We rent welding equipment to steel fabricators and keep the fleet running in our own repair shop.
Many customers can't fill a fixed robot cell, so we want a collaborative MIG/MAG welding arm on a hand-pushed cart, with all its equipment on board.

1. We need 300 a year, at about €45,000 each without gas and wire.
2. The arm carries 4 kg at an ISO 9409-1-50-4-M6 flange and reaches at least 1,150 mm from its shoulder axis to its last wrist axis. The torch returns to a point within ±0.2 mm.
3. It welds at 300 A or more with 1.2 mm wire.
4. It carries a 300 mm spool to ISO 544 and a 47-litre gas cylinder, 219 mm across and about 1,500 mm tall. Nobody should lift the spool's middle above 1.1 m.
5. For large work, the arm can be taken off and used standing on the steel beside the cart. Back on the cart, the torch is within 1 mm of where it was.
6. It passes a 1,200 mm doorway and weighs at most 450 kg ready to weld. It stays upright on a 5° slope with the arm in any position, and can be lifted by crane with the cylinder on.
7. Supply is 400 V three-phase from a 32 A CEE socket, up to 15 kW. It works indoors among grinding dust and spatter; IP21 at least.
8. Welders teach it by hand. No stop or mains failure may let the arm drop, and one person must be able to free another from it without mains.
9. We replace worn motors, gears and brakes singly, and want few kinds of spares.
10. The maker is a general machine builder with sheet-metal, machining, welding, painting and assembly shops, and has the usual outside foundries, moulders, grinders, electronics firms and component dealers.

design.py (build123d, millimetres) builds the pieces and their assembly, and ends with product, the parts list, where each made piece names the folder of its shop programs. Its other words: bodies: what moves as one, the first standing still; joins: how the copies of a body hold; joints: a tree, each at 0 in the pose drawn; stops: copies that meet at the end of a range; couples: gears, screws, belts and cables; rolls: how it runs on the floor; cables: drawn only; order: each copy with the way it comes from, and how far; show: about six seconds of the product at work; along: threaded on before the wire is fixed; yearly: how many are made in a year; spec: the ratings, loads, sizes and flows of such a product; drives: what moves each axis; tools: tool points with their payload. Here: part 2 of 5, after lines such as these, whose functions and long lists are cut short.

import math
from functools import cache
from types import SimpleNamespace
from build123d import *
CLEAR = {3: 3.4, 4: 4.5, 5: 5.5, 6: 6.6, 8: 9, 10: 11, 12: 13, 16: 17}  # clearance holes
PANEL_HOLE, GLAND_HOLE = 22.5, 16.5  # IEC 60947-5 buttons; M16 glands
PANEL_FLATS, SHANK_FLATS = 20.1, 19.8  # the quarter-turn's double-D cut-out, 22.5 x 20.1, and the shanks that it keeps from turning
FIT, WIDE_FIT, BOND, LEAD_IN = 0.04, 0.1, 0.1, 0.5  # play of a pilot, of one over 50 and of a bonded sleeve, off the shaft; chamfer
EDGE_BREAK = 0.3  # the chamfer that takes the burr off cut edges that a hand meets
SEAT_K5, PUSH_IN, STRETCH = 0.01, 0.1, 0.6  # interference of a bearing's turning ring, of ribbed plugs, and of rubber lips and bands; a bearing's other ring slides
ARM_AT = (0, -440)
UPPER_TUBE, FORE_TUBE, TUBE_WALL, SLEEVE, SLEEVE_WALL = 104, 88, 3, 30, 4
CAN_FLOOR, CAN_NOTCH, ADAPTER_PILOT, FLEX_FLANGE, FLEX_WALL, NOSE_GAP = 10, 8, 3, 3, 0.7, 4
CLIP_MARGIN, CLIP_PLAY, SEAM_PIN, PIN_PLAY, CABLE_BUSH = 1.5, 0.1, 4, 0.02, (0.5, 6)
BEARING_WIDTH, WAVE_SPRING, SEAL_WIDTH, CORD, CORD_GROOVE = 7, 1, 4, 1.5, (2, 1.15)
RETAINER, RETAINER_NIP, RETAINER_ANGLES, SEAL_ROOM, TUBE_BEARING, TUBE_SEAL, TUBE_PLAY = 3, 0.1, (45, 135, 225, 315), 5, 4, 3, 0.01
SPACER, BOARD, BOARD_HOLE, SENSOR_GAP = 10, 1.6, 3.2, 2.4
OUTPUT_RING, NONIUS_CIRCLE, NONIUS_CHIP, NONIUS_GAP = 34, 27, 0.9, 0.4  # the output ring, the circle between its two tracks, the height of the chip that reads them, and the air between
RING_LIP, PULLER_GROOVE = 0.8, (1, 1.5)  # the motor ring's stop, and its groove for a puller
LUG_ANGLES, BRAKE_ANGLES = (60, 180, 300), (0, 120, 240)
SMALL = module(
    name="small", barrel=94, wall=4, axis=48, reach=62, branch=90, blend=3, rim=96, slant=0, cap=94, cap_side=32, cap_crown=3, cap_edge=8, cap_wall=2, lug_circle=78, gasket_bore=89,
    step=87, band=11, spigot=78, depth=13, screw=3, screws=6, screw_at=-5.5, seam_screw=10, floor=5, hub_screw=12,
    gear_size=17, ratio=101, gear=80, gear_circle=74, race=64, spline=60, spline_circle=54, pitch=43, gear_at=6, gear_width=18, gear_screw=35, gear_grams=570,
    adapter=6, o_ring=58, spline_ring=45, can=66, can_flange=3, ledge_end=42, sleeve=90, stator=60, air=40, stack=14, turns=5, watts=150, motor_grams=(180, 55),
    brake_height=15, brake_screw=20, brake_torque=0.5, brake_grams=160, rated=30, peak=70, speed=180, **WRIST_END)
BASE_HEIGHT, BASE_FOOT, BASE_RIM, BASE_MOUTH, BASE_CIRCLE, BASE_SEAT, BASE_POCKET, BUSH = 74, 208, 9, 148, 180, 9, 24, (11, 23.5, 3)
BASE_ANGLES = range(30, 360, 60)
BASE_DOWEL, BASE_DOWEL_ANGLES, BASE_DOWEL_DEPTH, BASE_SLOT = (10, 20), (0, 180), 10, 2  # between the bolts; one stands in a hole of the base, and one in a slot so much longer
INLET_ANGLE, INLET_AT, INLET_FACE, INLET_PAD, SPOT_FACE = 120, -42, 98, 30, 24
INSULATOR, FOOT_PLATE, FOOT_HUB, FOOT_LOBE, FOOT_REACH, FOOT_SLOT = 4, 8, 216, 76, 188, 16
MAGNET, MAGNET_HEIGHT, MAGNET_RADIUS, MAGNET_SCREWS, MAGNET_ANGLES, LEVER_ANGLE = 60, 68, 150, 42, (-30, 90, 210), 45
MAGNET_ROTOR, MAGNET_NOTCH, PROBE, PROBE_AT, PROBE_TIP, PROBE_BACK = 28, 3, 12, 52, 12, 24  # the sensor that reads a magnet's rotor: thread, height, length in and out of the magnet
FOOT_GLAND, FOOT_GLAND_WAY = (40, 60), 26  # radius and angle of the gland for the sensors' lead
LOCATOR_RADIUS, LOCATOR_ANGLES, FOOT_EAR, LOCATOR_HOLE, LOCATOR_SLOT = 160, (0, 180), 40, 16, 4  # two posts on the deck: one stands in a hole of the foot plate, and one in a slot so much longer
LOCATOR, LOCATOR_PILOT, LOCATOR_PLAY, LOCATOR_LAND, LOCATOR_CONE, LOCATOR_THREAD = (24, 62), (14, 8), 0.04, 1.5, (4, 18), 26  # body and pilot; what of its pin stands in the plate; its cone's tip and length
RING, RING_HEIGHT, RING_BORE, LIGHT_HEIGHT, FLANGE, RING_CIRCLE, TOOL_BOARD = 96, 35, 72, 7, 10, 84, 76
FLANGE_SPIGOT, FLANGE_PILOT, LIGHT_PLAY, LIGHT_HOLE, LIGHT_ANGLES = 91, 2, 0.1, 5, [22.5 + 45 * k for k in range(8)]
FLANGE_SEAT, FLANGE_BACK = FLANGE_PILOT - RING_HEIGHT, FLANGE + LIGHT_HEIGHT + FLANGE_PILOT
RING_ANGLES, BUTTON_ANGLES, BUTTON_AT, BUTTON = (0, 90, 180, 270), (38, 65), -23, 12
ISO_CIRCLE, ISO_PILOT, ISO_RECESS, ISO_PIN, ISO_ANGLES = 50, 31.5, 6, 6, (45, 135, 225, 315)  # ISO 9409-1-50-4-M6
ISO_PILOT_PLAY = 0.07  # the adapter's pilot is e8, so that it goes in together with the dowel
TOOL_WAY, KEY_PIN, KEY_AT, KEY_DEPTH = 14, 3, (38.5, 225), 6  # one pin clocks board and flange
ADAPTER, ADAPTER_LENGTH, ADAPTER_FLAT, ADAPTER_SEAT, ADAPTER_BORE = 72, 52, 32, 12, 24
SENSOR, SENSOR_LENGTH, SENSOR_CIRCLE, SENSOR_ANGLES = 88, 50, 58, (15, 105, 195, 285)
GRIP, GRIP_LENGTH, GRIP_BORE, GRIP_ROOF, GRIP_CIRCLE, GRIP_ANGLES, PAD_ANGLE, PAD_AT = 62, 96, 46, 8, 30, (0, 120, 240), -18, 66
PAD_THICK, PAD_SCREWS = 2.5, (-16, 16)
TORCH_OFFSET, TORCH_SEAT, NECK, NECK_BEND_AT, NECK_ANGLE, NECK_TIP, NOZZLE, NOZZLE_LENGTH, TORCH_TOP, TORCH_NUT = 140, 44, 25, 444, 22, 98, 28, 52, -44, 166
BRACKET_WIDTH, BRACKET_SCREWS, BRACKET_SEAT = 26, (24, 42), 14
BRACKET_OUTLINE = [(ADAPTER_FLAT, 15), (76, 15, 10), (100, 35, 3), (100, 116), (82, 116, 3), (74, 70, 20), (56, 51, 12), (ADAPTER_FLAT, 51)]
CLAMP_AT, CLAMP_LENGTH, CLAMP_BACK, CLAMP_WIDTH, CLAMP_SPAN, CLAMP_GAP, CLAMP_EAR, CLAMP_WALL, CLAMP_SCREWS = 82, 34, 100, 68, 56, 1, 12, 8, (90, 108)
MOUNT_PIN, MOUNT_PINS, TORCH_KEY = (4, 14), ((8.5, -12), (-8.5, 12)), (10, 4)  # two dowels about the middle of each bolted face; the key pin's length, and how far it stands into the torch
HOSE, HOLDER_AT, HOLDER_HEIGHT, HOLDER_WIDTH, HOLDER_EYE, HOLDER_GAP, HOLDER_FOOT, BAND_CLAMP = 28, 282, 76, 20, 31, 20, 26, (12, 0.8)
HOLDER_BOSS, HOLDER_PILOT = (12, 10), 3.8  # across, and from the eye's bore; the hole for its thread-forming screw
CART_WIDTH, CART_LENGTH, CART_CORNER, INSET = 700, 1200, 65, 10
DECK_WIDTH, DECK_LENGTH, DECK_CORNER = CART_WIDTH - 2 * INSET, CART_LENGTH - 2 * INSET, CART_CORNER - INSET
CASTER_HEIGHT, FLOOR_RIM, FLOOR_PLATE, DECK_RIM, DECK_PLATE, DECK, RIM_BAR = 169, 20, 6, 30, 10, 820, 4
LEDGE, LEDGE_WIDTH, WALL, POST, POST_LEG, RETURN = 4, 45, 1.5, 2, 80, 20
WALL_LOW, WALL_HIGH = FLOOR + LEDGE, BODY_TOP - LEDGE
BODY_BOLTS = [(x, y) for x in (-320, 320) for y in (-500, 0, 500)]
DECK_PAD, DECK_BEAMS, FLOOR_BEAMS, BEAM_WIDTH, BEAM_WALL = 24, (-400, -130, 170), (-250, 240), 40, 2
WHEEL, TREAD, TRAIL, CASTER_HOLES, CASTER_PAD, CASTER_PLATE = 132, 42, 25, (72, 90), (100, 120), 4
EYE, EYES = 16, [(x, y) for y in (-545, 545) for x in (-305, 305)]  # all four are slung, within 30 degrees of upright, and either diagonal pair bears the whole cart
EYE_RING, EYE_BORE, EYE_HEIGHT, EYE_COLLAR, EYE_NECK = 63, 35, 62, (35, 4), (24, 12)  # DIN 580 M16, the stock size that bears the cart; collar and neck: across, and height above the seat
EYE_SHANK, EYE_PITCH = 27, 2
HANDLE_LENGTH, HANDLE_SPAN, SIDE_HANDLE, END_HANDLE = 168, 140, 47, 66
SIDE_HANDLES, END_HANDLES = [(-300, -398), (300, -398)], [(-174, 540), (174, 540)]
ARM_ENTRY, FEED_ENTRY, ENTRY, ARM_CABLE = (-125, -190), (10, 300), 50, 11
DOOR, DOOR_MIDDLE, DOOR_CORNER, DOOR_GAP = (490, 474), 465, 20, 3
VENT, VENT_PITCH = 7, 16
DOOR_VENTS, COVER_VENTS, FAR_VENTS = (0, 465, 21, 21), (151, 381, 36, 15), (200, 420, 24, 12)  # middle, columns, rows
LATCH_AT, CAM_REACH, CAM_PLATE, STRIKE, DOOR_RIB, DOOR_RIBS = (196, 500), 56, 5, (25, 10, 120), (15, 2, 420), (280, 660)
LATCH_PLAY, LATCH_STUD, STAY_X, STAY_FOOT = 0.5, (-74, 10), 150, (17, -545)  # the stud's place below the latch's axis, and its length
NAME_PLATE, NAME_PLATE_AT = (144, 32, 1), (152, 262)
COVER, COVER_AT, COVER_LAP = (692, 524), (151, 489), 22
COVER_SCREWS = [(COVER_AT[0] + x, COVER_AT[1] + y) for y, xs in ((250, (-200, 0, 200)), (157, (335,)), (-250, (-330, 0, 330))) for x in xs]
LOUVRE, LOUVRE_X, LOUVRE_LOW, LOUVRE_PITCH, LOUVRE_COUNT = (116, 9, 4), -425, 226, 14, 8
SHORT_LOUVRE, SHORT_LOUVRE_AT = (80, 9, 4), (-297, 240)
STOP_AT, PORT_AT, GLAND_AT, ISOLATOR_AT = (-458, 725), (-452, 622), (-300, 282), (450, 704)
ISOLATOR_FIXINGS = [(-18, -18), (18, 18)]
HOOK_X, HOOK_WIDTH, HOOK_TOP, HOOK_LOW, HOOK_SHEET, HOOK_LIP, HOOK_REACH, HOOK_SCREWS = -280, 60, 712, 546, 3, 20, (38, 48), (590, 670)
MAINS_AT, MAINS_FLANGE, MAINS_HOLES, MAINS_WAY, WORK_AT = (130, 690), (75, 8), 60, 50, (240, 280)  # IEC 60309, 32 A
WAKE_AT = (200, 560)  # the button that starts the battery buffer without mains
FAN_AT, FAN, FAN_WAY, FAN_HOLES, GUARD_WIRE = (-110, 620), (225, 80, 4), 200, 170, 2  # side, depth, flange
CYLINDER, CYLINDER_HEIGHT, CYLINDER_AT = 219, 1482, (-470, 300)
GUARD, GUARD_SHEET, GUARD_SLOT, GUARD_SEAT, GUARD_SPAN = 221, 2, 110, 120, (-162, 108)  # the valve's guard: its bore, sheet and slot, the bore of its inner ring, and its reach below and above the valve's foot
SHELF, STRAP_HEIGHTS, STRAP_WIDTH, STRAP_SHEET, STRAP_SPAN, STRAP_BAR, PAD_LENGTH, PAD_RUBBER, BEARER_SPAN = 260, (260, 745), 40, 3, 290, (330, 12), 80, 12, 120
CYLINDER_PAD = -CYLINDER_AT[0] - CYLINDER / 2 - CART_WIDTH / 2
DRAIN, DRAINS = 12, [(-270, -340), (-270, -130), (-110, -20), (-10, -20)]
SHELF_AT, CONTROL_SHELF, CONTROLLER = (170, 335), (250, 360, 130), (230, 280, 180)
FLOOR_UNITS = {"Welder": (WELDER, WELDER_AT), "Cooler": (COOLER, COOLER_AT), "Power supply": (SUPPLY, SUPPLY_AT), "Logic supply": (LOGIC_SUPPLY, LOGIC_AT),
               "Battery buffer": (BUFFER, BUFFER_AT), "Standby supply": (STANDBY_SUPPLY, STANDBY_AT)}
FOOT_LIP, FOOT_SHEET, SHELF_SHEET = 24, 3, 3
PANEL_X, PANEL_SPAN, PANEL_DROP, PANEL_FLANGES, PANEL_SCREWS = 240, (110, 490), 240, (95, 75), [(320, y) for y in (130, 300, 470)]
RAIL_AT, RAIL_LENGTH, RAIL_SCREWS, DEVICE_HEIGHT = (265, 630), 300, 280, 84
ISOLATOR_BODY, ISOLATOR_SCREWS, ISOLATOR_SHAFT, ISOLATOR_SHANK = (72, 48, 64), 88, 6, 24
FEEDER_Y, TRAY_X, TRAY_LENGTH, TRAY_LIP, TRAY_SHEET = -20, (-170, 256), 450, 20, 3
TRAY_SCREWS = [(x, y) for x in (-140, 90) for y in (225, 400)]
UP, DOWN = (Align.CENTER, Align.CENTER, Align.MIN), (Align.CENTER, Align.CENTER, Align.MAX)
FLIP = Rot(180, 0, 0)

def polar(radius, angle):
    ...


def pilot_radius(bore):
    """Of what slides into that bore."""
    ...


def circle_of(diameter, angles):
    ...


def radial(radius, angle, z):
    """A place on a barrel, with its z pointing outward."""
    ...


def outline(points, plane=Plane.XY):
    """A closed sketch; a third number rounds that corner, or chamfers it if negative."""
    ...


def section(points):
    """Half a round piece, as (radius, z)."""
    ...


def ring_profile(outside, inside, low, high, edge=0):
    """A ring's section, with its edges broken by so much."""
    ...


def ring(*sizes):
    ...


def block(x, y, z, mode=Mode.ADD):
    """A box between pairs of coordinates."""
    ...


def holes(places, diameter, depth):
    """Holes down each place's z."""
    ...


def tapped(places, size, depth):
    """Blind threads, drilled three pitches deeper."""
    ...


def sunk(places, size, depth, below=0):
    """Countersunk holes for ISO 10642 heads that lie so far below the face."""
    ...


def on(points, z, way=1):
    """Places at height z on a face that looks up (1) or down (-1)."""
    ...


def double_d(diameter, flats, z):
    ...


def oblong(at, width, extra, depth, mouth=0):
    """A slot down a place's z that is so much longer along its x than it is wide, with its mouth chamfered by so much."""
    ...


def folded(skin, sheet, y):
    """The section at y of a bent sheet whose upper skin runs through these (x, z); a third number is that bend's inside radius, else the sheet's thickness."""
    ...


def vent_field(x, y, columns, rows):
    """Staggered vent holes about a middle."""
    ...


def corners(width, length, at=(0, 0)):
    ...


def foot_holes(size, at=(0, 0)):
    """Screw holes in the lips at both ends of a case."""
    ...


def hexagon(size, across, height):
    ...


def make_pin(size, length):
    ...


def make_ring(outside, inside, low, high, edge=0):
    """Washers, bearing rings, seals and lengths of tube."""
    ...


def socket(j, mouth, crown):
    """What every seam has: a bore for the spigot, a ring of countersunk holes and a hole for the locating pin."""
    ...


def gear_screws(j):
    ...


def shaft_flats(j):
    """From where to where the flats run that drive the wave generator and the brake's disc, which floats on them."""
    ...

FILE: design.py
def make_flexspline(j):
    r, back, rim = j.pitch / 2, j.adapter_at, pilot_radius(j.gear)
    with BuildPart() as hat:
        revolve(section([(r - FLEX_WALL, j.wave_at), (r, j.wave_at), (r, back - 1 - FLEX_WALL), (r + 4, back - 1 - FLEX_WALL), (r + 4, back - FLEX_FLANGE), (rim, back - FLEX_FLANGE),
                         (rim, back), (r + 4, back), (r + 4, back - 1), (r - FLEX_WALL, back - 1)]))
        holes(on(gear_screws(j), back), CLEAR[j.screw], FLEX_FLANGE)
    return hat.part


def make_wave_generator(j):
    """The shaft's ground journal centres it, and the ground flats, a fit of H6/k5, drive it without backlash."""
    low, high = j.wave_at, shaft_flats(j)[0][1]
    with BuildPart() as cam:
        with BuildSketch(Plane.XY.offset(low)):
            Ellipse(j.pitch / 2 - FLEX_WALL - 0.05, j.pitch / 2 - FLEX_WALL - 0.65)
        extrude(amount=high - low)
        revolve(ring(j.pitch - 6, j.pitch - 11, low, low + 1), mode=Mode.SUBTRACT)
        extrude(double_d(j.journal + FIT, j.flats, low), high - low, mode=Mode.SUBTRACT)
        chamfer(cam.faces().sort_by(Axis.Z)[-1].inner_wires()[0].edges(), EDGE_BREAK)
    return cam.part


def make_circlip(j):
    """DIN 471: keeps the wave generator against the end of its flats."""
    r = j.clip_groove / 2
    with BuildPart() as clip:
        with BuildSketch():
            with Locations((0, -0.6)):
                Circle(r + 2.4)
            with Locations((0, r + 1.5)):
                RectangleRounded(10, 5, 1.5)
            Circle(r, mode=Mode.SUBTRACT)
            Rectangle(2, 2 * r, align=(Align.CENTER, Align.MIN), mode=Mode.SUBTRACT)
            with Locations((-3, r + 1.9), (3, r + 1.9)):
                Circle(1, mode=Mode.SUBTRACT)
        extrude(amount=j.clip)
    return clip.part


def make_snap_ring(j):
    """Has no lugs, so that it clears the bearing's seal."""
    with BuildPart() as snap:
        revolve(ring(j.snap_groove + 3 * j.clip, j.snap_groove, 0, j.clip))
        block((-1.5, 1.5), (0, j.lip), (0, j.clip), Mode.SUBTRACT)
    return snap.part


def make_stator(j):
    """Eighteen wound teeth."""
    with BuildPart() as stator:
        revolve(ring(2 * pilot_radius(j.stator), j.air, j.stack_at, j.stack_at + j.stack, 0.3))
        with BuildSketch(Plane.XY.offset(j.stack_at - j.turns)):
            with PolarLocations((j.stator + j.air) / 4 - 0.5, 18, 90):
                Rectangle((j.stator - j.air) / 2 - 5, j.air / 6.4)
        extrude(amount=j.stack + 2 * j.turns)
    return stator.part


def make_rotor(j):
    """Sixteen magnets on a steel sleeve."""
    with BuildPart() as rotor:
        revolve(ring(j.air - 1, j.rotor_seat, j.stack_at, j.stack_at + j.stack, 0.3))
        with Locations((0, 0, j.stack_at)), PolarLocations(j.air / 2 - 1, 16):
            Box(4, 1, j.stack, align=UP, mode=Mode.SUBTRACT)
    return rotor.part


def bearing_split(j):
    return round(j.bearing_bore + (j.bearing_od - j.bearing_bore) * 0.315, 1)


def make_bearing_inner(j):
    return make_ring(bearing_split(j), j.bearing_bore, 0, BEARING_WIDTH, 0.3)


def make_bearing_outer(j):
    return make_ring(j.bearing_od, bearing_split(j) + 0.4, 0, BEARING_WIDTH, 0.3)


def make_tube_bearing_inner(j):
    """Steadies the centre tube's free end, so that the output encoder runs true."""
    return make_ring(j.tube + 2.2, j.tube, -TUBE_BEARING, 0, 0.2)


def make_tube_bearing_outer(j):
    return make_ring(j.tube_seat, j.tube + 2.6, -TUBE_BEARING, 0, 0.2)


def make_wave_spring(j):
    return make_ring(j.bearing_od - 0.5, j.bearing_od - 5, 0, WAVE_SPRING)


def make_lip_seal(shaft, bore, width):
    lip, rim = (shaft - STRETCH) / 2, (bore + PUSH_IN) / 2
    with BuildPart() as seal:
        revolve(section([(shaft / 2 + 1.5, 0), (rim, 0), (rim, width), (shaft / 2 + 0.8, width), (lip, 1.6), (lip, 1)]))
    return seal.part


def make_o_ring(bore):
    with BuildPart() as cord:
        Torus((bore + CORD) / 2, CORD / 2)
    return cord.part


def make_cable_bush(j):
    """Lines a mouth of the centre tube, where the harness twists. The leads' plugs, 11.5 over corners at most, pass through it one after the other."""
    (wall, length), r = CABLE_BUSH, j.tube / 2 - j.tube_wall + PUSH_IN / 2
    with BuildPart() as bush:
        revolve(section([(r - wall, -length), (r, -length, -0.3), (r, 0), (j.tube / 2, 0), (j.tube / 2, 1), (r - wall, 1, 0.7)]))
    return bush.part


def make_brake(j):
    """Coil, springs, armature and end plate, round the room of the disc."""
    bore, pocket, pilot = j.journal / 2 + 3, j.post_circle / 2 - 3.5, pilot_radius(j.lip)
    with BuildPart() as brake:
        revolve(section([(bore, j.brake_at - 1.5), (pilot, j.brake_at - 1.5), (pilot, j.brake_at), (j.brake / 2, j.brake_at), (j.brake / 2, j.brake_end), (bore, j.brake_end),
                         (bore, j.disc_at + 5.15), (pocket, j.disc_at + 5.15), (pocket, j.disc_at + 1.85), (bore, j.disc_at + 1.85)]))
        screws = on(circle_of(j.post_circle, BRAKE_ANGLES), j.brake_end)
        holes(screws, CLEAR[3], j.brake_height)
        holes(screws, 6, 3.2)
        holes(on(circle_of(j.post_circle, LUG_ANGLES), j.brake_end), 3, 7)
    return brake.part


def make_brake_disc(j):
    with BuildPart() as disc:
        revolve(ring(j.journal + 5, 4, j.disc_at, j.disc_at + 7))
        revolve(ring(j.post_circle - 8, 4, j.disc_at + 2, j.disc_at + 5))
        extrude(double_d(j.journal + WIDE_FIT, j.flats + WIDE_FIT, j.disc_at), 7, mode=Mode.SUBTRACT)
    return disc.part


def puller_groove(diameter, z):
    deep, wide = PULLER_GROOVE
    revolve(ring(diameter + 2, diameter - 2 * deep, z, z + wide), mode=Mode.SUBTRACT)


def make_motor_ring(j):
    """Its lip stops on the shaft's end and keeps the tube's bearing in. The flats clock it, and it is bonded, so that nothing presses on that bearing's seat."""
    end = j.shaft_end - j.brake_end
    with BuildPart() as track:
        revolve(ring(j.motor_ring, j.tube_seat - 1.5, 0.5, SPACER - SENSOR_GAP))
        holes([(0, 0, SPACER)], OUTPUT_RING + 1, SPACER - end - RING_LIP)
        extrude(double_d(j.journal + FIT, j.flats + FIT, 0), end, mode=Mode.SUBTRACT)
        puller_groove(j.motor_ring, 2)
    return track.part


def make_output_ring(j):
    """Its nose stops on the inner ring of the tube's bearing, and its hub is bonded to the tube."""
    r, low, high = j.tube / 2, RING_LIP + 0.5, j.reader_at - j.shaft_end - NONIUS_CHIP - NONIUS_GAP
    with BuildPart() as track:
        revolve(section([(r + 0.01, 0), (r + 1, 0), (r + 1, low), (OUTPUT_RING / 2, low), (OUTPUT_RING / 2, high), (r + 0.01, high)]))
    return track.part


# ================================================================ foot
def base_dowels():
    """Where they stand in the foot plate."""
    return circle_of(BASE_CIRCLE, [INLET_ANGLE + a for a in BASE_DOWEL_ANGLES])


def make_insulating_board():
    with BuildPart() as board:
        with BuildSketch():
            Circle(BASE_FOOT / 2 + 1)
            with Locations(*circle_of(BASE_CIRCLE, BASE_ANGLES), *base_dowels()):
                Circle(BUSH[0] / 2, mode=Mode.SUBTRACT)
            with Locations(polar(*FOOT_GLAND)):
                Circle(FOOT_GLAND_WAY / 2, mode=Mode.SUBTRACT)
        extrude(amount=INSULATOR)
    return board.part


def make_insulating_bush():
    """Under its thick steel washer the collar bears on 250 mm2 of the base: 64 MPa at a preload of 16 kN."""
    stem, head, height = BUSH
    with BuildPart() as bush:
        revolve(section([(4.1, -BASE_SEAT - 3), (stem / 2 - 0.05, -BASE_SEAT - 3), (stem / 2 - 0.05, 0), (head / 2, 0), (head / 2, height), (4.1, height)]))
    return bush.part


def make_base_dowel():
    """Of ceramic, so that no welding current passes. The two clock the base, and each takes 2.4 kN of J1's peak torque."""
    return make_pin(BASE_DOWEL[0] - PIN_PLAY, BASE_DOWEL[1])


def magnet_screws():
    return [tuple((Rot(0, 0, a) * Pos(MAGNET_RADIUS, y)).position)[:2] for a in MAGNET_ANGLES for y in (-MAGNET_SCREWS / 2, MAGNET_SCREWS / 2)]


def locators(at=(0, 0)):
    return [(at[0] + x, at[1] + y) for x, y in circle_of(2 * LOCATOR_RADIUS, LOCATOR_ANGLES)]


def locating_post_profile():
    (body, shoulder), (pilot, deep), (tip, cone) = LOCATOR, LOCATOR_PILOT, LOCATOR_CONE
    pin, land = (LOCATOR_HOLE - LOCATOR_PLAY) / 2, MAGNET_HEIGHT + LOCATOR_LAND
    return [(0, -deep), (pilot_radius(pilot), -deep, -LEAD_IN), (pilot_radius(pilot), 0), (body / 2, 0), (body / 2, shoulder, -2), (pin, shoulder), (pin, land), (tip / 2, land + cone), (0, land + cone)]


def make_locating_post():
    """Its cone catches the foot 6 off its place, and its land is too short to bind however the foot leans. It stays clear of the plate's underside, so that the magnets close on the deck."""
    with BuildPart() as post:
        revolve(section(locating_post_profile()))
        tapped(on([(0, 0)], -LOCATOR_PILOT[1], -1), 8, LOCATOR_THREAD)
    return post.part


def foot_plan():
    """Three lobes for the magnets, and two ears for the locating posts."""
    with BuildSketch() as star:
        Circle(FOOT_HUB / 2)
        with PolarLocations(FOOT_REACH / 2, len(MAGNET_ANGLES), MAGNET_ANGLES[0]):
            RectangleRounded(FOOT_REACH, FOOT_LOBE, 14)
        SlotCenterToCenter(2 * LOCATOR_RADIUS, FOOT_EAR, rotation=LOCATOR_ANGLES[0])
        roots = [v for v in star.vertices() if abs(math.hypot(v.X, v.Y) - FOOT_HUB / 2) < 0.01 and min(math.dist((v.X, v.Y), polar(FOOT_HUB / 2, a)) for a in (*MAGNET_ANGLES, *LOCATOR_ANGLES)) < 45]
        fillet(roots, 25)
        fillet([v for v in star.vertices() if v.Y < 0 and abs(v.Y + FOOT_EAR / 2) < 0.01 and abs(v.X) < LOCATOR_RADIUS - 1], 4)
        with PolarLocations(MAGNET_RADIUS + 30, len(MAGNET_ANGLES), MAGNET_ANGLES[0]):
            SlotCenterToCenter(60, FOOT_SLOT, mode=Mode.SUBTRACT)
    return star.sketch


def make_foot_plate():
    """It is located by its own hole and slot, so the magnets need no exact place on it."""
    hole, slot = on(locators(), 0, -1)
    with BuildPart() as plate:
        extrude(foot_plan(), FOOT_PLATE, dir=(0, 0, 1))
        holes(on(circle_of(BASE_CIRCLE, BASE_ANGLES), FOOT_PLATE), 8, FOOT_PLATE)
        holes(on(base_dowels(), FOOT_PLATE), BASE_DOWEL[0], FOOT_PLATE)
        holes(on(magnet_screws(), FOOT_PLATE), CLEAR[6], FOOT_PLATE)
        holes(on([polar(*FOOT_GLAND)], FOOT_PLATE), 16, FOOT_PLATE)
        with Locations(hole):
            CounterSinkHole(LOCATOR_HOLE / 2, LOCATOR_HOLE / 2 + LEAD_IN, FOOT_PLATE, 90)
        oblong(slot, LOCATOR_HOLE, LOCATOR_SLOT, FOOT_PLATE, LEAD_IN)
    return plate.part


PROBE_PORT = radial(MAGNET / 2 - MAGNET_NOTCH, 180, PROBE_AT)


def make_magnet():
    """Two steel poles round the magnet discs, under a lid."""
    with BuildPart() as magnet:
        Box(MAGNET, MAGNET, MAGNET_HEIGHT, align=UP)
        chamfer(magnet.edges().filter_by(Axis.Z), 8)
        with Locations((MAGNET / 2, 0, 0), (-MAGNET / 2, 0, 0)):
            Box(2 * MAGNET_NOTCH, 14, MAGNET_HEIGHT - 8, align=UP, mode=Mode.SUBTRACT)
        holes([(0, 0, MAGNET_HEIGHT)], 12.1, 20)
        holes([(0, 0, PROBE_AT + 4)], MAGNET_ROTOR + 0.1, 8)
        holes(on([(0, -MAGNET_SCREWS / 2), (0, MAGNET_SCREWS / 2)], MAGNET_HEIGHT), 6, 12)
        holes([PROBE_PORT * Pos(0, 0, MAGNET_NOTCH)], PROBE + 6, MAGNET_NOTCH)
        holes([PROBE_PORT], PROBE, PROBE_TIP + 3)
    return magnet.part


def make_magnet_lever():
    """Drawn switched on. Its rotor is cut back but for one lobe, which faces the sensor only in that detent."""
    top, r = MAGNET_HEIGHT + FOOT_PLATE, MAGNET_ROTOR / 2
    with BuildPart() as lever:
        revolve(section([(0, PROBE_AT - 4), (r - 5, PROBE_AT - 4), (r - 5, PROBE_AT + 4), (6, PROBE_AT + 4), (6, top + 1), (12, top + 1), (12, top + 24, 4), (0, top + 24)]))
        revolve(Rot(0, 0, 180 - LEVER_ANGLE - 25) * ring(2 * r, r, PROBE_AT - 4, PROBE_AT + 4), Axis.Z, 50)
        with Locations(radial(-14, 0, top + 16)):
            Cylinder(5, 50, align=UP)
    return lever.part


def make_magnet_sensor():  # its face stands 1 off the rotor's lobe
    with BuildPart() as sensor:
        revolve(section([(0, -PROBE_TIP), (PROBE / 2, -PROBE_TIP, -LEAD_IN), (PROBE / 2, PROBE_BACK, -1.5), (0, PROBE_BACK)]))
        hexagon(PROBE - 1, PROBE + 3, 7)
    return sensor.part


def make_arm_inlet():
    with BuildPart() as inlet:
        revolve(section([(5.5, -12), (8, -12), (8, 0), (11, 0), (11, 4), (9.5, 4), (9.5, 10), (11, 10), (11, 26), (7, 40), (5.5, 40)]))
    return inlet.part


# ================================================================ tool flange, teaching grip and torch
def button_ring_profile():
    j = SMALL
    return [(j.spigot / 2, 0, -LEAD_IN), (RING / 2, 0, -1), (RING / 2, -RING_HEIGHT, -0.3), (FLANGE_SPIGOT / 2, -RING_HEIGHT, -0.3), (FLANGE_SPIGOT / 2, FLANGE_SEAT),
            (RING_BORE / 2, FLANGE_SEAT, -0.3), (RING_BORE / 2, -j.depth), (j.spigot / 2, -j.depth)]


def button_places():
    return [radial(RING / 2, a, BUTTON_AT) for a in BUTTON_ANGLES]


def make_button_ring():
    with BuildPart() as piece:
        revolve(section(button_ring_profile()))
        socket(SMALL, Pos(), RING / 2)
        holes(button_places(), BUTTON, 14)
        tapped(on(circle_of(RING_CIRCLE, RING_ANGLES), FLANGE_SEAT, -1), 4, 12)
        holes(on([polar(*KEY_AT)], FLANGE_SEAT, -1), KEY_PIN, KEY_DEPTH + 2)
    return piece.part


def light_ring_profile():
    return ring_profile(RING, FLANGE_SPIGOT + 2 * LIGHT_PLAY, 0, LIGHT_HEIGHT - LIGHT_PLAY, 0.3)


def make_light_ring():
    """A sleeve on the flange's spigot; it carries no load."""
    with BuildPart() as light:
        revolve(section(light_ring_profile()))
    return light.part


def make_tool_board():
    with BuildPart() as board:
        revolve(ring(TOOL_BOARD, TOOL_WAY, 0, BOARD))
        holes(on([polar(*KEY_AT)], BOARD), KEY_PIN + 0.4, BOARD)
    return board.part


def flange_profile():
    """The spigot reaches through the light ring, is piloted and seated in the button ring, and holds the board."""
    pilot, seat, ledge = (FLANGE_SPIGOT - FIT) / 2, TOOL_BOARD / 2 + 0.2, BOARD - FLANGE_BACK
    return [(ISO_PILOT / 2, 0, -LEAD_IN), (RING / 2, 0, -1), (RING / 2, -FLANGE, -0.3), (pilot, -FLANGE), (pilot, -FLANGE_BACK, -LEAD_IN), (seat, -FLANGE_BACK), (seat, ledge), (RING_BORE / 2, ledge),
            (RING_BORE / 2, -FLANGE), (TOOL_WAY / 2, -FLANGE, -LEAD_IN), (TOOL_WAY / 2, -ISO_RECESS, -LEAD_IN), (ISO_PILOT / 2, -ISO_RECESS)]


FLANGE_KEY = Pos(0, 0, -FLANGE_BACK) * FLIP * Pos(*polar(*KEY_AT))
LIGHT_HOLES = [radial(FLANGE_SPIGOT / 2, a, -FLANGE - LIGHT_HEIGHT / 2) for a in LIGHT_ANGLES]


def make_tool_flange():
    with BuildPart() as flange:
        revolve(section(flange_profile()))
        sunk(on(circle_of(RING_CIRCLE, RING_ANGLES), 0), 4, FLANGE_BACK, 0.1)
        holes(on(circle_of(ISO_CIRCLE, ISO_ANGLES), 0), 6, FLANGE)
        holes([(ISO_CIRCLE / 2, 0, 0)], ISO_PIN, ISO_RECESS + 1)
        holes([FLANGE_KEY], KEY_PIN + 0.1, KEY_DEPTH + 1)
        holes(LIGHT_HOLES, LIGHT_HOLE, (FLANGE_SPIGOT - RING_BORE) / 2 + 1)
    return flange.part


def mount_pins(x, screws, side=1):
    """Places of the two dowels in a face at x that looks toward the torch (1) or away from it (-1)."""
    return [Pos(x, y, sum(screws) / 2 + z) * Rot(0, 90 * side, 0) for y, z in MOUNT_PINS]


MOUNT_HOLE = (MOUNT_PIN[0], MOUNT_PIN[1] / 2 + 1)
MOUNT_SLIP = (MOUNT_PIN[0] + PIN_PLAY, MOUNT_HOLE[1])  # the dowels are pressed into the bracket, and slide into adapter and clamp


def tool_adapter_profile():
    pilot = (ISO_PILOT - ISO_PILOT_PLAY) / 2
    return [(TOOL_WAY / 2, 1 - ISO_RECESS, -LEAD_IN), (pilot, 1 - ISO_RECESS, -LEAD_IN), (pilot, 0), (ADAPTER / 2, 0, -1), (ADAPTER / 2, ADAPTER_LENGTH, -1),
            (ADAPTER_BORE / 2, ADAPTER_LENGTH, -LEAD_IN), (ADAPTER_BORE / 2, 8), (TOOL_WAY / 2, 8)]


def make_tool_adapter():
    with BuildPart() as adapter:
        revolve(section(tool_adapter_profile()))
        block((ADAPTER_FLAT, ADAPTER), (-ADAPTER, ADAPTER), (ADAPTER_SEAT, ADAPTER_LENGTH), Mode.SUBTRACT)
        screws = on(circle_of(ISO_CIRCLE, ISO_ANGLES), ADAPTER_LENGTH)
        holes(screws, 11, ADAPTER_LENGTH - ADAPTER_SEAT)
        holes(screws, CLEAR[6], ADAPTER_LENGTH)
        holes(on([(ISO_CIRCLE / 2, 0)], 0, -1), ISO_PIN, 9)
        tapped(on(circle_of(SENSOR_CIRCLE, SENSOR_ANGLES), ADAPTER_LENGTH), 4, 10)
        tapped([radial(ADAPTER_FLAT, 0, z) for z in BRACKET_SCREWS], 6, 13)
        holes(mount_pins(ADAPTER_FLAT, BRACKET_SCREWS), *MOUNT_SLIP)
    return adapter.part


def make_force_sensor():
    with BuildPart() as sensor:
        revolve(section([(TOOL_WAY / 2, -3), (ADAPTER_BORE / 2 - 0.02, -3), (ADAPTER_BORE / 2 - 0.02, 0), (SENSOR / 2, 0, -2), (SENSOR / 2, 22), (SENSOR / 2 - 0.6, 22.5), (SENSOR / 2, 23),
                         (SENSOR / 2, SENSOR_LENGTH, -6), (TOOL_WAY / 2, SENSOR_LENGTH)]))
        screws = on(circle_of(SENSOR_CIRCLE, SENSOR_ANGLES), SENSOR_LENGTH)
        holes(screws, 8, SENSOR_LENGTH - 8)
        holes(screws, CLEAR[4], SENSOR_LENGTH)
        holes(on(circle_of(GRIP_CIRCLE, GRIP_ANGLES), SENSOR_LENGTH), 4, 10)
    return sensor.part

def grip_profile():
    return [(TOOL_WAY / 2, 0), (GRIP / 2 + 3, 0, -LEAD_IN), (GRIP / 2 + 3, 4), (GRIP / 2, 12), (GRIP / 2, GRIP_LENGTH, 5), (GRIP_BORE / 2, GRIP_LENGTH, -LEAD_IN), (GRIP_BORE / 2, GRIP_ROOF), (TOOL_WAY / 2, GRIP_ROOF)]


def pad_screws(radius):
    return [radial(radius, PAD_ANGLE, PAD_AT + z) for z in PAD_SCREWS]


def make_grip():
    with BuildPart() as grip:
        revolve(section(grip_profile()))
        holes(on(circle_of(GRIP_CIRCLE, GRIP_ANGLES), GRIP_ROOF), CLEAR[4], GRIP_ROOF)
        holes([radial(GRIP / 2, PAD_ANGLE, PAD_AT)], 12, 10)
        holes(pad_screws(GRIP / 2), 3, 9)
    return grip.part


def make_grip_plug():
    r = (GRIP_BORE + PUSH_IN) / 2
    with BuildPart() as plug:
        revolve(section([(0, 1.5), (r + 2, 1.5), (r + 2, 0), (r, 0), (r, -8, -0.6), (r - 1.5, -8), (r - 1.5, 0), (0, 0)]))
    return plug.part


def make_enabling_pad():
    with BuildPart() as pad:
        revolve(Rot(0, 0, -42) * section([(GRIP / 2, -22), (GRIP / 2 + PAD_THICK, -22, 1.5), (GRIP / 2 + PAD_THICK, 22, 1.5), (GRIP / 2, 22)]), Axis.Z, 84)
        with Locations(radial(GRIP / 2 + 1, 0, 0)):
            Cylinder(5.8, 14, align=DOWN)
        sunk([radial(GRIP / 2 + PAD_THICK, 0, z) for z in PAD_SCREWS], 3, PAD_THICK + 0.5, 0.2)
    return pad.part


def make_button(size, bezel, length):
    """A lit panel button with its threaded barrel."""
    with BuildPart() as button:
        revolve(section([(0, -length), (size / 2, -length), (size / 2, 0), (bezel / 2, 0), (bezel / 2, 2.5, -0.6), (bezel / 2 - 2, 2.5), (bezel / 2 - 2, 4.5, 1.5), (0, 4.5)]))
    return button.part


BRACKET_PINS = mount_pins(ADAPTER_FLAT, BRACKET_SCREWS, -1) + mount_pins(CLAMP_BACK, CLAMP_SCREWS)
CLAMP_PINS = [Pos(-TORCH_OFFSET, 0, -CLAMP_AT) * at for at in mount_pins(CLAMP_BACK, CLAMP_SCREWS, -1)]
CLAMP_KEY = radial(-TORCH_SEAT / 2, 0, CLAMP_LENGTH / 2)


def make_torch_bracket():
    with BuildPart() as bracket:
        extrude(outline(BRACKET_OUTLINE, Plane.XZ), BRACKET_WIDTH / 2, both=True)
        roots = [radial(CLAMP_BACK, 0, z) for z in BRACKET_SCREWS]
        holes(roots, 11, CLAMP_BACK - ADAPTER_FLAT - BRACKET_SEAT)
        holes(roots, CLEAR[6], CLAMP_BACK - ADAPTER_FLAT)
        tapped([radial(CLAMP_BACK, 0, z) for z in CLAMP_SCREWS], 6, 12)
        holes(BRACKET_PINS, *MOUNT_HOLE)
    return bracket.part


def clamp_screws(x):
    return [Pos(x, y, CLAMP_LENGTH / 2) * Rot(0, 90, 0) for y in (-CLAMP_SPAN / 2, CLAMP_SPAN / 2)]


def clamp_block_plan():
    back, side = CLAMP_BACK - TORCH_OFFSET, CLAMP_WIDTH / 2
    with BuildSketch() as plan:
        add(outline([(back, -BRACKET_WIDTH / 2), (back + 18, -side, 6), (-CLAMP_GAP, -side), (-CLAMP_GAP, side), (back + 18, side, 6), (back, BRACKET_WIDTH / 2)]))
        Circle(TORCH_SEAT / 2, mode=Mode.SUBTRACT)
    return plan.sketch


def clamp_cap_plan():
    with BuildSketch() as plan:
        Circle(TORCH_SEAT / 2 + CLAMP_WALL)
        Rectangle(2 * CLAMP_EAR, CLAMP_WIDTH)
        Circle(TORCH_SEAT / 2, mode=Mode.SUBTRACT)
        split(bisect_by=Plane.YZ.offset(CLAMP_GAP))
        fillet([v for v in plan.vertices() if abs(v.X - CLAMP_EAR) < 0.01 and abs(v.Y) < CLAMP_WIDTH / 2 - 1], 7)
    return plan.sketch


def make_clamp_block():
    with BuildPart() as half:
        extrude(clamp_block_plan(), CLAMP_LENGTH, dir=(0, 0, 1))
        tapped(clamp_screws(-CLAMP_GAP), 5, 12)
        roots = [radial(0, 0, z - CLAMP_AT) for z in CLAMP_SCREWS]
        holes(roots, 11, TORCH_OFFSET - CLAMP_BACK - 10)
        holes(roots, CLEAR[6], TORCH_OFFSET - CLAMP_BACK)
        holes(CLAMP_PINS, *MOUNT_SLIP)
        holes([CLAMP_KEY * Pos(0, 0, 1)], MOUNT_PIN[0], MOUNT_HOLE[1] + 1)
    return half.part


def make_clamp_cap():
    with BuildPart() as half:
        extrude(clamp_cap_plan(), CLAMP_LENGTH, dir=(0, 0, 1))
        holes(clamp_screws(30), 10, 30 - CLAMP_EAR + 1)
        holes(clamp_screws(30), CLEAR[5], 30)
    return half.part


def make_torch_body():
    """Cable support, insulated seat for the clamp with the hole for its key, and the neck's nut."""
    seat, end = TORCH_SEAT / 2, CLAMP_AT + CLAMP_LENGTH
    with BuildPart() as body:
        revolve(section([(0, TORCH_TOP), (17, TORCH_TOP), (24, TORCH_TOP + 10, 6), (25, -14, 30), (33, 14, 30), (33, 48, 30), (26, CLAMP_AT - 2), (seat, CLAMP_AT - 2), (seat, end + 1),
                         (31, end + 1, 3), (29, TORCH_NUT, 6), (NECK / 2, TORCH_NUT), (NECK / 2, TORCH_NUT - 20), (0, TORCH_NUT - 20)]))
        holes([radial(seat, 180, CLAMP_AT + CLAMP_LENGTH / 2)], MOUNT_PIN[0] + FIT, TORCH_KEY[1] + 1)
    return body.part


NECK_END = Pos(0, 0, NECK_BEND_AT) * Rot(0, -NECK_ANGLE, 0) * Pos(0, 0, NECK_TIP - NOZZLE_LENGTH)


def make_torch_neck():
    with BuildPart() as neck:
        with BuildLine() as path:
            FilletPolyline((0, 0, TORCH_NUT - 20), (0, 0, NECK_BEND_AT), NECK_END.position, radius=80)
        with BuildSketch(Plane.XY.offset(TORCH_NUT - 20)):
            Circle(NECK / 2)
            Circle(2.5, mode=Mode.SUBTRACT)
        sweep(path=path.wire())
    return neck.part


def make_gas_nozzle():
    with BuildPart() as nozzle:
        revolve(section([(NECK / 2, -24), (NOZZLE / 2, -24, -0.8), (NOZZLE / 2, -2), (NOZZLE / 2 - 0.6, -1), (NOZZLE / 2, 0), (NOZZLE / 2, NOZZLE_LENGTH - 14), (11, NOZZLE_LENGTH), (8.5, NOZZLE_LENGTH),
                         (NECK / 2 - 1, NOZZLE_LENGTH - 14), (NECK / 2 - 1, 0), (NECK / 2, 0)]))
    return nozzle.part


def make_contact_tip():
    with BuildPart() as tip:
        revolve(section([(0.7, 0), (7, 0), (7, 20), (5, 22), (5, NOZZLE_LENGTH - 2, -2.5), (0.7, NOZZLE_LENGTH - 2)]))
    return tip.part


HOLDER_SCREW = Pos(HOLDER_HEIGHT, -HOLDER_EYE / 2 - HOLDER_BOSS[1]) * Rot(90, 0, 0)


def make_hose_holder():
    """A saddle on the forearm, with a slot for the band, and an eye that the hose snaps into from the side and slides in. The screw in its boss takes the clip of a lead that runs beside the hose."""
    width, band = BAND_CLAMP
    with BuildPart() as holder:
        with BuildSketch() as plan:
            with Locations((HOLDER_HEIGHT, 0)):
                Circle(HOLDER_EYE / 2 + 4)
            with Locations((HOLDER_HEIGHT / 2, 0)):
                Rectangle(HOLDER_HEIGHT, HOLDER_FOOT - 8)
            with Locations((FORE_TUBE / 2, 0)):
                RectangleRounded(12, HOLDER_FOOT, 2)
            Circle(FORE_TUBE / 2, mode=Mode.SUBTRACT)
            with Locations((HOLDER_HEIGHT, 0)):
                Circle(HOLDER_EYE / 2, mode=Mode.SUBTRACT)
                Rectangle(HOLDER_GAP, HOLDER_EYE, align=(Align.CENTER, Align.MIN), mode=Mode.SUBTRACT)
            fillet([v for v in plan.vertices() if v.Y > 0 and abs(abs(v.X - HOLDER_HEIGHT) - HOLDER_GAP / 2) < 0.01], 1.2)
        extrude(amount=HOLDER_WIDTH / 2, both=True)
        with Locations(HOLDER_SCREW):
            Cylinder(HOLDER_BOSS[0] / 2, HOLDER_BOSS[1] - 0.5, align=DOWN)
        holes([HOLDER_SCREW], HOLDER_PILOT, HOLDER_BOSS[1] + 2)
        revolve(ring(FORE_TUBE + 2 * band + 4.8, FORE_TUBE + 4, -width / 2 - 0.3, width / 2 + 0.3), mode=Mode.SUBTRACT)
    return holder.part


def make_band_clamp():
    """A worm-drive band that rises from the tube over the saddle's foot."""
    width, band = BAND_CLAMP
    with BuildPart() as clamp:
        for radius, mode in ((FORE_TUBE / 2 + band, Mode.ADD), (FORE_TUBE / 2, Mode.SUBTRACT)):
            with BuildSketch():
                with BuildLine():
                    RadiusArc(polar(radius + 2, -19), polar(radius + 2, 19), -radius - 2)
                    Line(polar(radius + 2, 19), polar(radius, 36))
                    ThreePointArc(polar(radius, 36), (-radius, 0), polar(radius, -36))
                    Line(polar(radius, -36), polar(radius + 2, -19))
                make_face()
            extrude(amount=width / 2, both=True, mode=mode)
        block((-FORE_TUBE / 2 - 8, -FORE_TUBE / 2 - 0.3), (-9, 9), (-width / 2, width / 2))
    return clamp.part


# ================================================================ cart: floor and deck
def floor_threads():
    """M5 holes for what stands in the cabinet."""
    return [p for size, at in FLOOR_UNITS.values() for p in foot_holes(size, at)] + shelf_feet(SHELF_AT)


def shelf_feet(at=(0, 0)):
    return corners(CONTROL_SHELF[0] - 50, CONTROL_SHELF[1] + 40, at)


def make_floor_plate():
    with BuildPart() as plate:
        with BuildSketch() as plan:
            RectangleRounded(DECK_WIDTH, DECK_LENGTH, DECK_CORNER)
            with Locations((CYLINDER_AT[0] + 100, CYLINDER_AT[1])):  # the cylinder's shelf
                SlotCenterToCenter(200, SHELF)
            fillet([v for v in plan.vertices() if abs(v.X + DECK_WIDTH / 2) < 0.01 and abs(abs(v.Y - CYLINDER_AT[1]) - SHELF / 2) < 0.01], 20)
        extrude(amount=FLOOR_PLATE)
        holes(on(BODY_BOLTS, FLOOR_PLATE), CLEAR[8], FLOOR_PLATE)
        holes(on(floor_threads(), FLOOR_PLATE), 5, FLOOR_PLATE)
        holes(on(DRAINS, FLOOR_PLATE), DRAIN, FLOOR_PLATE)
    return plate.part


def handle_screws():
    return [(x, y + s) for x, y in SIDE_HANDLES for s in (-HANDLE_SPAN / 2, HANDLE_SPAN / 2)] + [(x + s, y) for x, y in END_HANDLES for s in (-HANDLE_SPAN / 2, HANDLE_SPAN / 2)]


def tray_screws():
    return [(x, y + FEEDER_Y) for x, y in TRAY_SCREWS]


def make_deck_plate():
    """The lands under the three magnets are masked, and stay bare."""
    with BuildPart() as plate:
        with BuildSketch():
            RectangleRounded(DECK_WIDTH, DECK_LENGTH, DECK_CORNER)
            with Locations(ARM_ENTRY, FEED_ENTRY):
                Circle((ENTRY + 0.5) / 2, mode=Mode.SUBTRACT)
        extrude(amount=DECK_PLATE)
        holes(on(EYES, DECK_PLATE), CLEAR[EYE], DECK_PLATE)
        sunk(on(BODY_BOLTS, DECK_PLATE), 8, DECK_PLATE, 0.1)
        holes(on(handle_screws(), DECK_PLATE), CLEAR[8], DECK_PLATE)
        holes(on(tray_screws(), DECK_PLATE), 6, DECK_PLATE)
        with Locations(*on(locators(ARM_AT), DECK_PLATE)):
            CounterSinkHole(LOCATOR_PILOT[0] / 2, LOCATOR_PILOT[0] / 2 + LEAD_IN, DECK_PLATE, 90)
    return plate.part


def make_rim(height):
    """Half of the flat bar that runs round under floor or deck."""
    with BuildPart() as rim:
        with BuildSketch():
            RectangleRounded(DECK_WIDTH, DECK_LENGTH, DECK_CORNER)
            RectangleRounded(DECK_WIDTH - 2 * RIM_BAR, DECK_LENGTH - 2 * RIM_BAR, DECK_CORNER - RIM_BAR, mode=Mode.SUBTRACT)
        extrude(amount=height)
        split(bisect_by=Plane.XZ, keep=Keep.TOP)
    return rim.part


def make_beam(height, length):
    with BuildPart() as beam:
        with BuildSketch(Plane.YZ):
            RectangleRounded(BEAM_WIDTH, height, 2 * BEAM_WALL)
            RectangleRounded(BEAM_WIDTH - 2 * BEAM_WALL, height - 2 * BEAM_WALL, BEAM_WALL, mode=Mode.SUBTRACT)
        extrude(amount=length / 2, both=True)
    return beam.part


def make_tube_plug():
    inside = (BEAM_WIDTH - 2 * BEAM_WALL + PUSH_IN, FLOOR_RIM - 2 * BEAM_WALL + PUSH_IN)
    with BuildPart() as plug:
        with BuildSketch():
            RectangleRounded(BEAM_WIDTH, FLOOR_RIM - 0.5, 2 * BEAM_WALL)
        extrude(amount=4)
        with BuildSketch():
            RectangleRounded(*inside, BEAM_WALL)
            Rectangle(inside[0] - 3, inside[1] - 3, mode=Mode.SUBTRACT)
        extrude(amount=-12)
    return plug.part


def make_caster_pad():
    with BuildPart() as pad:
        with BuildSketch():
            RectangleRounded(*CASTER_PAD, 10)
        extrude(amount=FLOOR_RIM)
        holes(on(corners(*CASTER_HOLES), FLOOR_RIM), 8, FLOOR_RIM)
    return pad.part


def make_deck_pad():
    return make_ring(DECK_PAD, CLEAR[8], 0, DECK_RIM)


# ================================================================ cart: body
def make_ledge():
    with BuildPart() as ledge:
        with BuildSketch():
            RectangleRounded(CART_WIDTH, CART_LENGTH, CART_CORNER)
            RectangleRounded(CART_WIDTH - 2 * LEDGE_WIDTH, CART_LENGTH - 2 * LEDGE_WIDTH, CART_CORNER - LEDGE_WIDTH, mode=Mode.SUBTRACT)
            with Locations(*BODY_BOLTS):
                Circle(CLEAR[8] / 2, mode=Mode.SUBTRACT)
            with Locations(*PANEL_SCREWS):
                Circle(CLEAR[5] / 2, mode=Mode.SUBTRACT)
        extrude(amount=LEDGE)
    return ledge.part


POST_SKIN = [(-POST_LEG, -RETURN), (-POST_LEG, 0), (0, 0, CART_CORNER - POST), (0, -POST_LEG), (-RETURN, -POST_LEG)]


def make_corner_post():
    with BuildPart() as post:
        extrude(folded(POST_SKIN, POST, WALL_LOW), WALL_HIGH - WALL_LOW, dir=(0, 1, 0))
    return post.part


def wall_skin(side):
    half = side / 2 - POST_LEG
    return [(-half, -RETURN), (-half, 0), (half, 0), (half, -RETURN)]


def keyed_hole(at):
    """For a fitting that is worked by twisting."""
    return Pos(*at) * double_d(PANEL_HOLE, PANEL_FLATS, 0)


def wall(side, plain=(), keyed=(), vents=()):
    """A wall between two posts, with its plain holes (place, diameter), keyed holes and vents."""
    extrude(folded(wall_skin(side), WALL, WALL_LOW), WALL_HIGH - WALL_LOW, dir=(0, 1, 0))
    for at in keyed:
        extrude(keyed_hole(at), WALL, dir=(0, 0, -1), mode=Mode.SUBTRACT)
    for at, diameter in plain:
        holes(on([at], 0), diameter, WALL)
    if vents:
        holes(on(vent_field(*vents), 0), VENT, WALL)


def window(size, at, radius):
    with BuildSketch() as opening:
        with Locations(at):
            RectangleRounded(*size, radius)
    extrude(opening.sketch, -WALL, mode=Mode.SUBTRACT)


def louvre_hood(length, width, height):
    with BuildPart() as hood:
        extrude(outline([(-width / 2, 0), (width / 2, 0), (-width / 2, height)], Plane.YZ), length / 2, both=True)
        extrude(outline([(-length / 2, 0), (length / 2, 0), (length / 2 - height, height), (height - length / 2, height)], Plane.XZ), width, both=True, mode=Mode.INTERSECT)
    return hood.part


LOUVRES = [(LOUVRE_X, LOUVRE_LOW + k * LOUVRE_PITCH) for k in range(LOUVRE_COUNT)]
WELD_NUTS = COVER_SCREWS + [(HOOK_X, y) for y in HOOK_SCREWS]
COVER_WINDOW = (COVER[0] - 2 * COVER_LAP, COVER[1] - 2 * COVER_LAP)
NEAR_HOLES = [(STOP_AT, PANEL_HOLE), (PORT_AT, PANEL_HOLE), (GLAND_AT, GLAND_HOLE)] + [(at, CLEAR[4]) for at in WELD_NUTS]
STRAP_BOLTS = [(-CYLINDER_AT[1] + x, height) for height in STRAP_HEIGHTS for x in (-STRAP_SPAN / 2, STRAP_SPAN / 2)]
FAR_HOLES = [(at, CLEAR[8]) for at in STRAP_BOLTS]
FAN_SCREWS, MAINS_SCREWS = corners(FAN_HOLES, FAN_HOLES, FAN_AT), corners(MAINS_HOLES, MAINS_HOLES, MAINS_AT)
REAR_HOLES = [(MAINS_AT, MAINS_WAY), (FAN_AT, FAN_WAY), (WAKE_AT, PANEL_HOLE)] + [(at, CLEAR[5]) for at in FAN_SCREWS + MAINS_SCREWS]


def make_front_wall():
    with BuildPart() as piece:
        wall(CART_WIDTH)
        window((DOOR[0] + 2 * DOOR_GAP, DOOR[1] + 2 * DOOR_GAP), (0, DOOR_MIDDLE), DOOR_CORNER + DOOR_GAP)
    return piece.part


def make_near_wall():
    with BuildPart() as piece:
        wall(CART_LENGTH, NEAR_HOLES)
        window(COVER_WINDOW, COVER_AT, 3)
        for size, places in ((LOUVRE, LOUVRES), (SHORT_LOUVRE, [SHORT_LOUVRE_AT])):
            hood = louvre_hood(*size)
            with Locations(*on(places, 0)):
                add(hood)
            with Locations(*on(places, -WALL)):
                add(hood, mode=Mode.SUBTRACT)
    return piece.part


def make_far_wall():
    with BuildPart() as piece:
        wall(CART_LENGTH, FAR_HOLES, vents=FAR_VENTS)
    return piece.part


def make_rear_wall():
    with BuildPart() as piece:
        wall(CART_WIDTH, REAR_HOLES, [WORK_AT])
    return piece.part


def vented_panel(size, at, radius, vents, plain, keyed):
    """A flat panel with rounded corners, pierced in one go."""
    rounds = [(p, VENT) for p in vent_field(*vents)] + plain
    edge = outline([(*corners(*size, at)[k], radius) for k in (0, 1, 3, 2)]).face().outer_wire()
    return Face(edge, [Wire.make_circle(d / 2, Plane((*p, 0))) for p, d in rounds] + [keyed_hole(keyed).face().outer_wire()])


DOOR_HOLES = [((LATCH_AT[0], LATCH_AT[1] + LATCH_STUD[0]), CLEAR[5])]
COVER_HOLES = [(at, CLEAR[4]) for at in COVER_SCREWS + [(ISOLATOR_AT[0] + x, ISOLATOR_AT[1] + y) for x, y in ISOLATOR_FIXINGS]]
COVER_CORNER = 8


def make_door():
    with BuildPart() as door:
        extrude(vented_panel(DOOR, (0, DOOR_MIDDLE), DOOR_CORNER, DOOR_VENTS, DOOR_HOLES, LATCH_AT), WALL, dir=(0, 0, -1))
    return door.part


def make_service_cover():
    with BuildPart() as cover:
        extrude(vented_panel(COVER, COVER_AT, COVER_CORNER, COVER_VENTS, COVER_HOLES, ISOLATOR_AT), WALL, dir=(0, 0, -1))
    return cover.part


def make_weld_stud():
    """An M6 stud with its washer, lug or thimble, and nut."""
    with BuildPart() as stud:
        revolve(section([(0, 0), (6, 0), (6, 3), (5, 3), (5, 8), (3, 8), (3, 12), (0, 12)]))
    return stud.part


def make_door_rib():
    leg, thick, length = DOOR_RIB
    with BuildPart() as rib:
        extrude(outline([(0, 0), (leg, 0), (leg, thick), (thick, thick), (thick, leg), (0, leg)], Plane.YZ), length / 2, both=True)
    return rib.part


def make_strike():
    with BuildPart() as strike:
        Box(STRIKE[0], STRIKE[2], STRIKE[1])
    return strike.part


def make_latch_cam():
    with BuildPart() as cam:
        with BuildSketch():
            with Locations((CAM_REACH / 2 - 5, 0)):
                SlotOverall(CAM_REACH + 10, 20)
            Rectangle(8.3, 8.3, mode=Mode.SUBTRACT)
        extrude(amount=CAM_PLATE)
    return cam.part


def make_name_plate():
    with BuildPart() as plate:
        with BuildSketch():
            RectangleRounded(*NAME_PLATE[:2], 3)
        extrude(amount=NAME_PLATE[2])
    return plate.part


HOOK_SKIN = [(-HOOK_TOP - HOOK_LIP, HOOK_REACH[0]), (-HOOK_TOP + HOOK_SHEET, HOOK_REACH[0]), (-HOOK_TOP + HOOK_SHEET, HOOK_SHEET),
             (-HOOK_LOW - HOOK_SHEET, HOOK_SHEET), (-HOOK_LOW - HOOK_SHEET, HOOK_REACH[1] - HOOK_SHEET), (-HOOK_LOW - HOOK_LIP - HOOK_SHEET, HOOK_REACH[1] - HOOK_SHEET)]


def make_pendant_hook():
    """The upper lip carries the pendant, the lower one its coiled cable; x runs down the wall."""
    with BuildPart() as hook:
        extrude(folded(HOOK_SKIN, HOOK_SHEET, -HOOK_WIDTH / 2), HOOK_WIDTH, dir=(0, 1, 0))
        holes(on([(-y, 0) for y in HOOK_SCREWS], HOOK_SHEET), CLEAR[4], HOOK_SHEET)
    return hook.part


STRAP_SIDE, STRAP_TOP = CYLINDER / 2 + STRAP_SHEET + 0.3, CYLINDER_PAD + CYLINDER + STRAP_SHEET
STRAP_SKIN = [(-STRAP_SPAN / 2 - 18, STRAP_SHEET), (-STRAP_SIDE, STRAP_SHEET), (-STRAP_SIDE, STRAP_TOP, CYLINDER / 2 - 3), (STRAP_SIDE, STRAP_TOP, CYLINDER / 2 - 3),
              (STRAP_SIDE, STRAP_SHEET), (STRAP_SPAN / 2 + 18, STRAP_SHEET)]


def make_cylinder_strap():
    with BuildPart() as strap:
        extrude(folded(STRAP_SKIN, STRAP_SHEET, -STRAP_WIDTH / 2), STRAP_WIDTH, dir=(0, 1, 0))
        holes(on([(-STRAP_SPAN / 2, 0), (STRAP_SPAN / 2, 0)], STRAP_SHEET), CLEAR[8], STRAP_SHEET)
    return strap.part


def make_strap_bar():
    """Backs the wall, and takes the strap's screws, so that the cylinder is changed from outside."""
    length, thick = STRAP_BAR
    with BuildPart() as bar:
        Box(length, STRAP_WIDTH, thick, align=DOWN)
        holes(on([(-STRAP_SPAN / 2, 0), (STRAP_SPAN / 2, 0)], 0), 8, thick)
    return bar.part


def make_guard_part(*sizes):
    """Shell and inner ring of the valve's guard are open toward the regulator's outlet, so that the guard goes on over it and a hand reaches in."""
    with BuildPart() as piece:
        revolve(ring(*sizes))
        block((0, CYLINDER), (-GUARD_SLOT / 2, GUARD_SLOT / 2), sizes[2:], Mode.SUBTRACT)
    return piece.part


def make_cylinder_pad():  # the strap squeezes it by an eighth
    with BuildPart() as pad:
        Box(PAD_LENGTH, STRAP_WIDTH, PAD_RUBBER, align=UP)
    return pad.part


SHELF_SKIN = [(-CONTROL_SHELF[1] / 2 - 34, SHELF_SHEET), (-CONTROL_SHELF[1] / 2, SHELF_SHEET), (-CONTROL_SHELF[1] / 2, CONTROL_SHELF[2]), (CONTROL_SHELF[1] / 2, CONTROL_SHELF[2]),
              (CONTROL_SHELF[1] / 2, SHELF_SHEET), (CONTROL_SHELF[1] / 2 + 34, SHELF_SHEET)]


def make_control_shelf():
    """A bridge over the power supply; x runs along the cart."""
    with BuildPart() as shelf:
        extrude(folded(SHELF_SKIN, SHELF_SHEET, -CONTROL_SHELF[0] / 2), CONTROL_SHELF[0], dir=(0, 1, 0))
        holes(on([(y, x) for x, y in shelf_feet()], SHELF_SHEET), CLEAR[5], SHELF_SHEET)
        holes(on([(y, x) for x, y in foot_holes(CONTROLLER)], CONTROL_SHELF[2]), CLEAR[5], SHELF_SHEET)
    return shelf.part


PANEL_TOP = WALL_HIGH - SHELF_SHEET
PANEL_SKIN = [(0, PANEL_FLANGES[0]), (0, 0), (PANEL_DROP, 0), (PANEL_DROP, PANEL_FLANGES[1])]
RAIL_HOLES = [(PANEL_TOP - RAIL_AT[1], RAIL_AT[0] + y) for y in (-RAIL_SCREWS / 2, RAIL_SCREWS / 2)]
ISOLATOR_HOLES = [(PANEL_TOP - ISOLATOR_AT[1] + x, ISOLATOR_AT[0]) for x in (-ISOLATOR_SCREWS / 2, ISOLATOR_SCREWS / 2)]


def make_switch_panel():
    """A channel that carries rail and isolator, and screens them from the coolant's hoses; x runs down from the ledge."""
    with BuildPart() as panel:
        extrude(folded(PANEL_SKIN, SHELF_SHEET, PANEL_SPAN[0]), PANEL_SPAN[1] - PANEL_SPAN[0], dir=(0, 1, 0))
        holes([Pos(0, y, x - PANEL_X) * Rot(0, 90, 0) for x, y in PANEL_SCREWS], CLEAR[5], SHELF_SHEET)
        holes(on(RAIL_HOLES + ISOLATOR_HOLES, 0), CLEAR[5], SHELF_SHEET)
    return panel.part


# ================================================================ cart: bought fittings
def make_caster_plate():
    with BuildPart() as plate:
        with BuildSketch():
            RectangleRounded(CASTER_PAD[0] - 6, CASTER_PAD[1] - 6, 10)
            with Locations(*corners(*CASTER_HOLES)):
                Circle(CLEAR[8] / 2, mode=Mode.SUBTRACT)
        extrude(amount=-CASTER_PLATE)
        revolve(section([(0, -CASTER_PLATE), (36, -CASTER_PLATE), (34, -11), (8, -11), (8, -17), (12, -17), (12, -20), (0, -20)]))
    return plate.part


def make_caster_fork():
    """The swivelling fork with its axle; the wheel trails toward +y."""
    axle, side = WHEEL / 2 - CASTER_HEIGHT, TREAD / 2 + 2
    with BuildPart() as fork:
        extrude(outline([(-30, -14), (48, -14), (48, -40), (TRAIL + 15, axle - 14, 12), (TRAIL - 15, axle - 14, 12), (-30, -44, 20)], Plane.YZ), side + 4, both=True)
        block((-side, side), (-80, 80), (axle - 30, -24), Mode.SUBTRACT)
        revolve(ring(70, 16.1, -24, -11.05))
        holes([(0, 0, -11)], 16.1, 6)
        holes([(0, 0, -16.95)], 25, 8)
        with Locations(radial(0, 0, axle) * Pos(0, TRAIL)):
            Cylinder(6, 2 * side + 8)
            with Locations((0, 0, side + 6), (0, 0, -side - 6)):
                Cylinder(9, 4)
        extrude(outline([(46, -17), (74, -19), (104, -15), (104, -20), (74, -24), (68, -40), (63, -40), (64, -24), (46, -23)], Plane.YZ), 17, both=True)
    return fork.part


def make_caster_wheel():
    with BuildPart() as wheel:
        revolve(section([(6.05, -TREAD / 2 - 1.5), (16, -TREAD / 2 - 1.5), (20, -12), (32, -12), (38, 3 - TREAD / 2), (38, TREAD / 2 - 3), (32, 12), (20, 12), (16, TREAD / 2 + 1.5), (6.05, TREAD / 2 + 1.5)]))
    return wheel.part


def make_caster_tyre():
    with BuildPart() as tyre:
        revolve(section([(38, -TREAD / 2), (WHEEL / 2, -TREAD / 2, 14), (WHEEL / 2, TREAD / 2, 14), (38, TREAD / 2)]))
    return tyre.part


def make_eye_bolt():  # DIN 580 M16
    (collar, rim), (neck, top) = EYE_COLLAR, EYE_NECK
    with BuildPart() as eye:
        with Locations(Pos(0, 0, EYE_HEIGHT - EYE_RING / 2) * Rot(90, 0, 0)):
            Torus((EYE_RING + EYE_BORE) / 4, (EYE_RING - EYE_BORE) / 4)
        revolve(section([(0, -EYE_SHANK), (EYE / 2, -EYE_SHANK), (EYE / 2, 0), (collar / 2, 0), (collar / 2, rim), (neck / 2, top), (0, top)]))
    return eye.part


def make_handle(height):
    half = HANDLE_LENGTH / 2
    with BuildPart() as handle:
        extrude(outline([(-half, 0), (-half + 16, height, 18), (half - 16, height, 18), (half, 0), (half - 28, 0), (half - 36, height - 13, 9), (36 - half, height - 13, 9), (28 - half, 0)], Plane.XZ), 12, both=True)
        fillet([e for e in handle.edges() if abs(abs(e.center().Y) - 12) < 0.01 and e.center().Z > 1], 4)
        holes(on([(-HANDLE_SPAN / 2, 0), (HANDLE_SPAN / 2, 0)], 0, -1), 8, 14)
    return handle.part
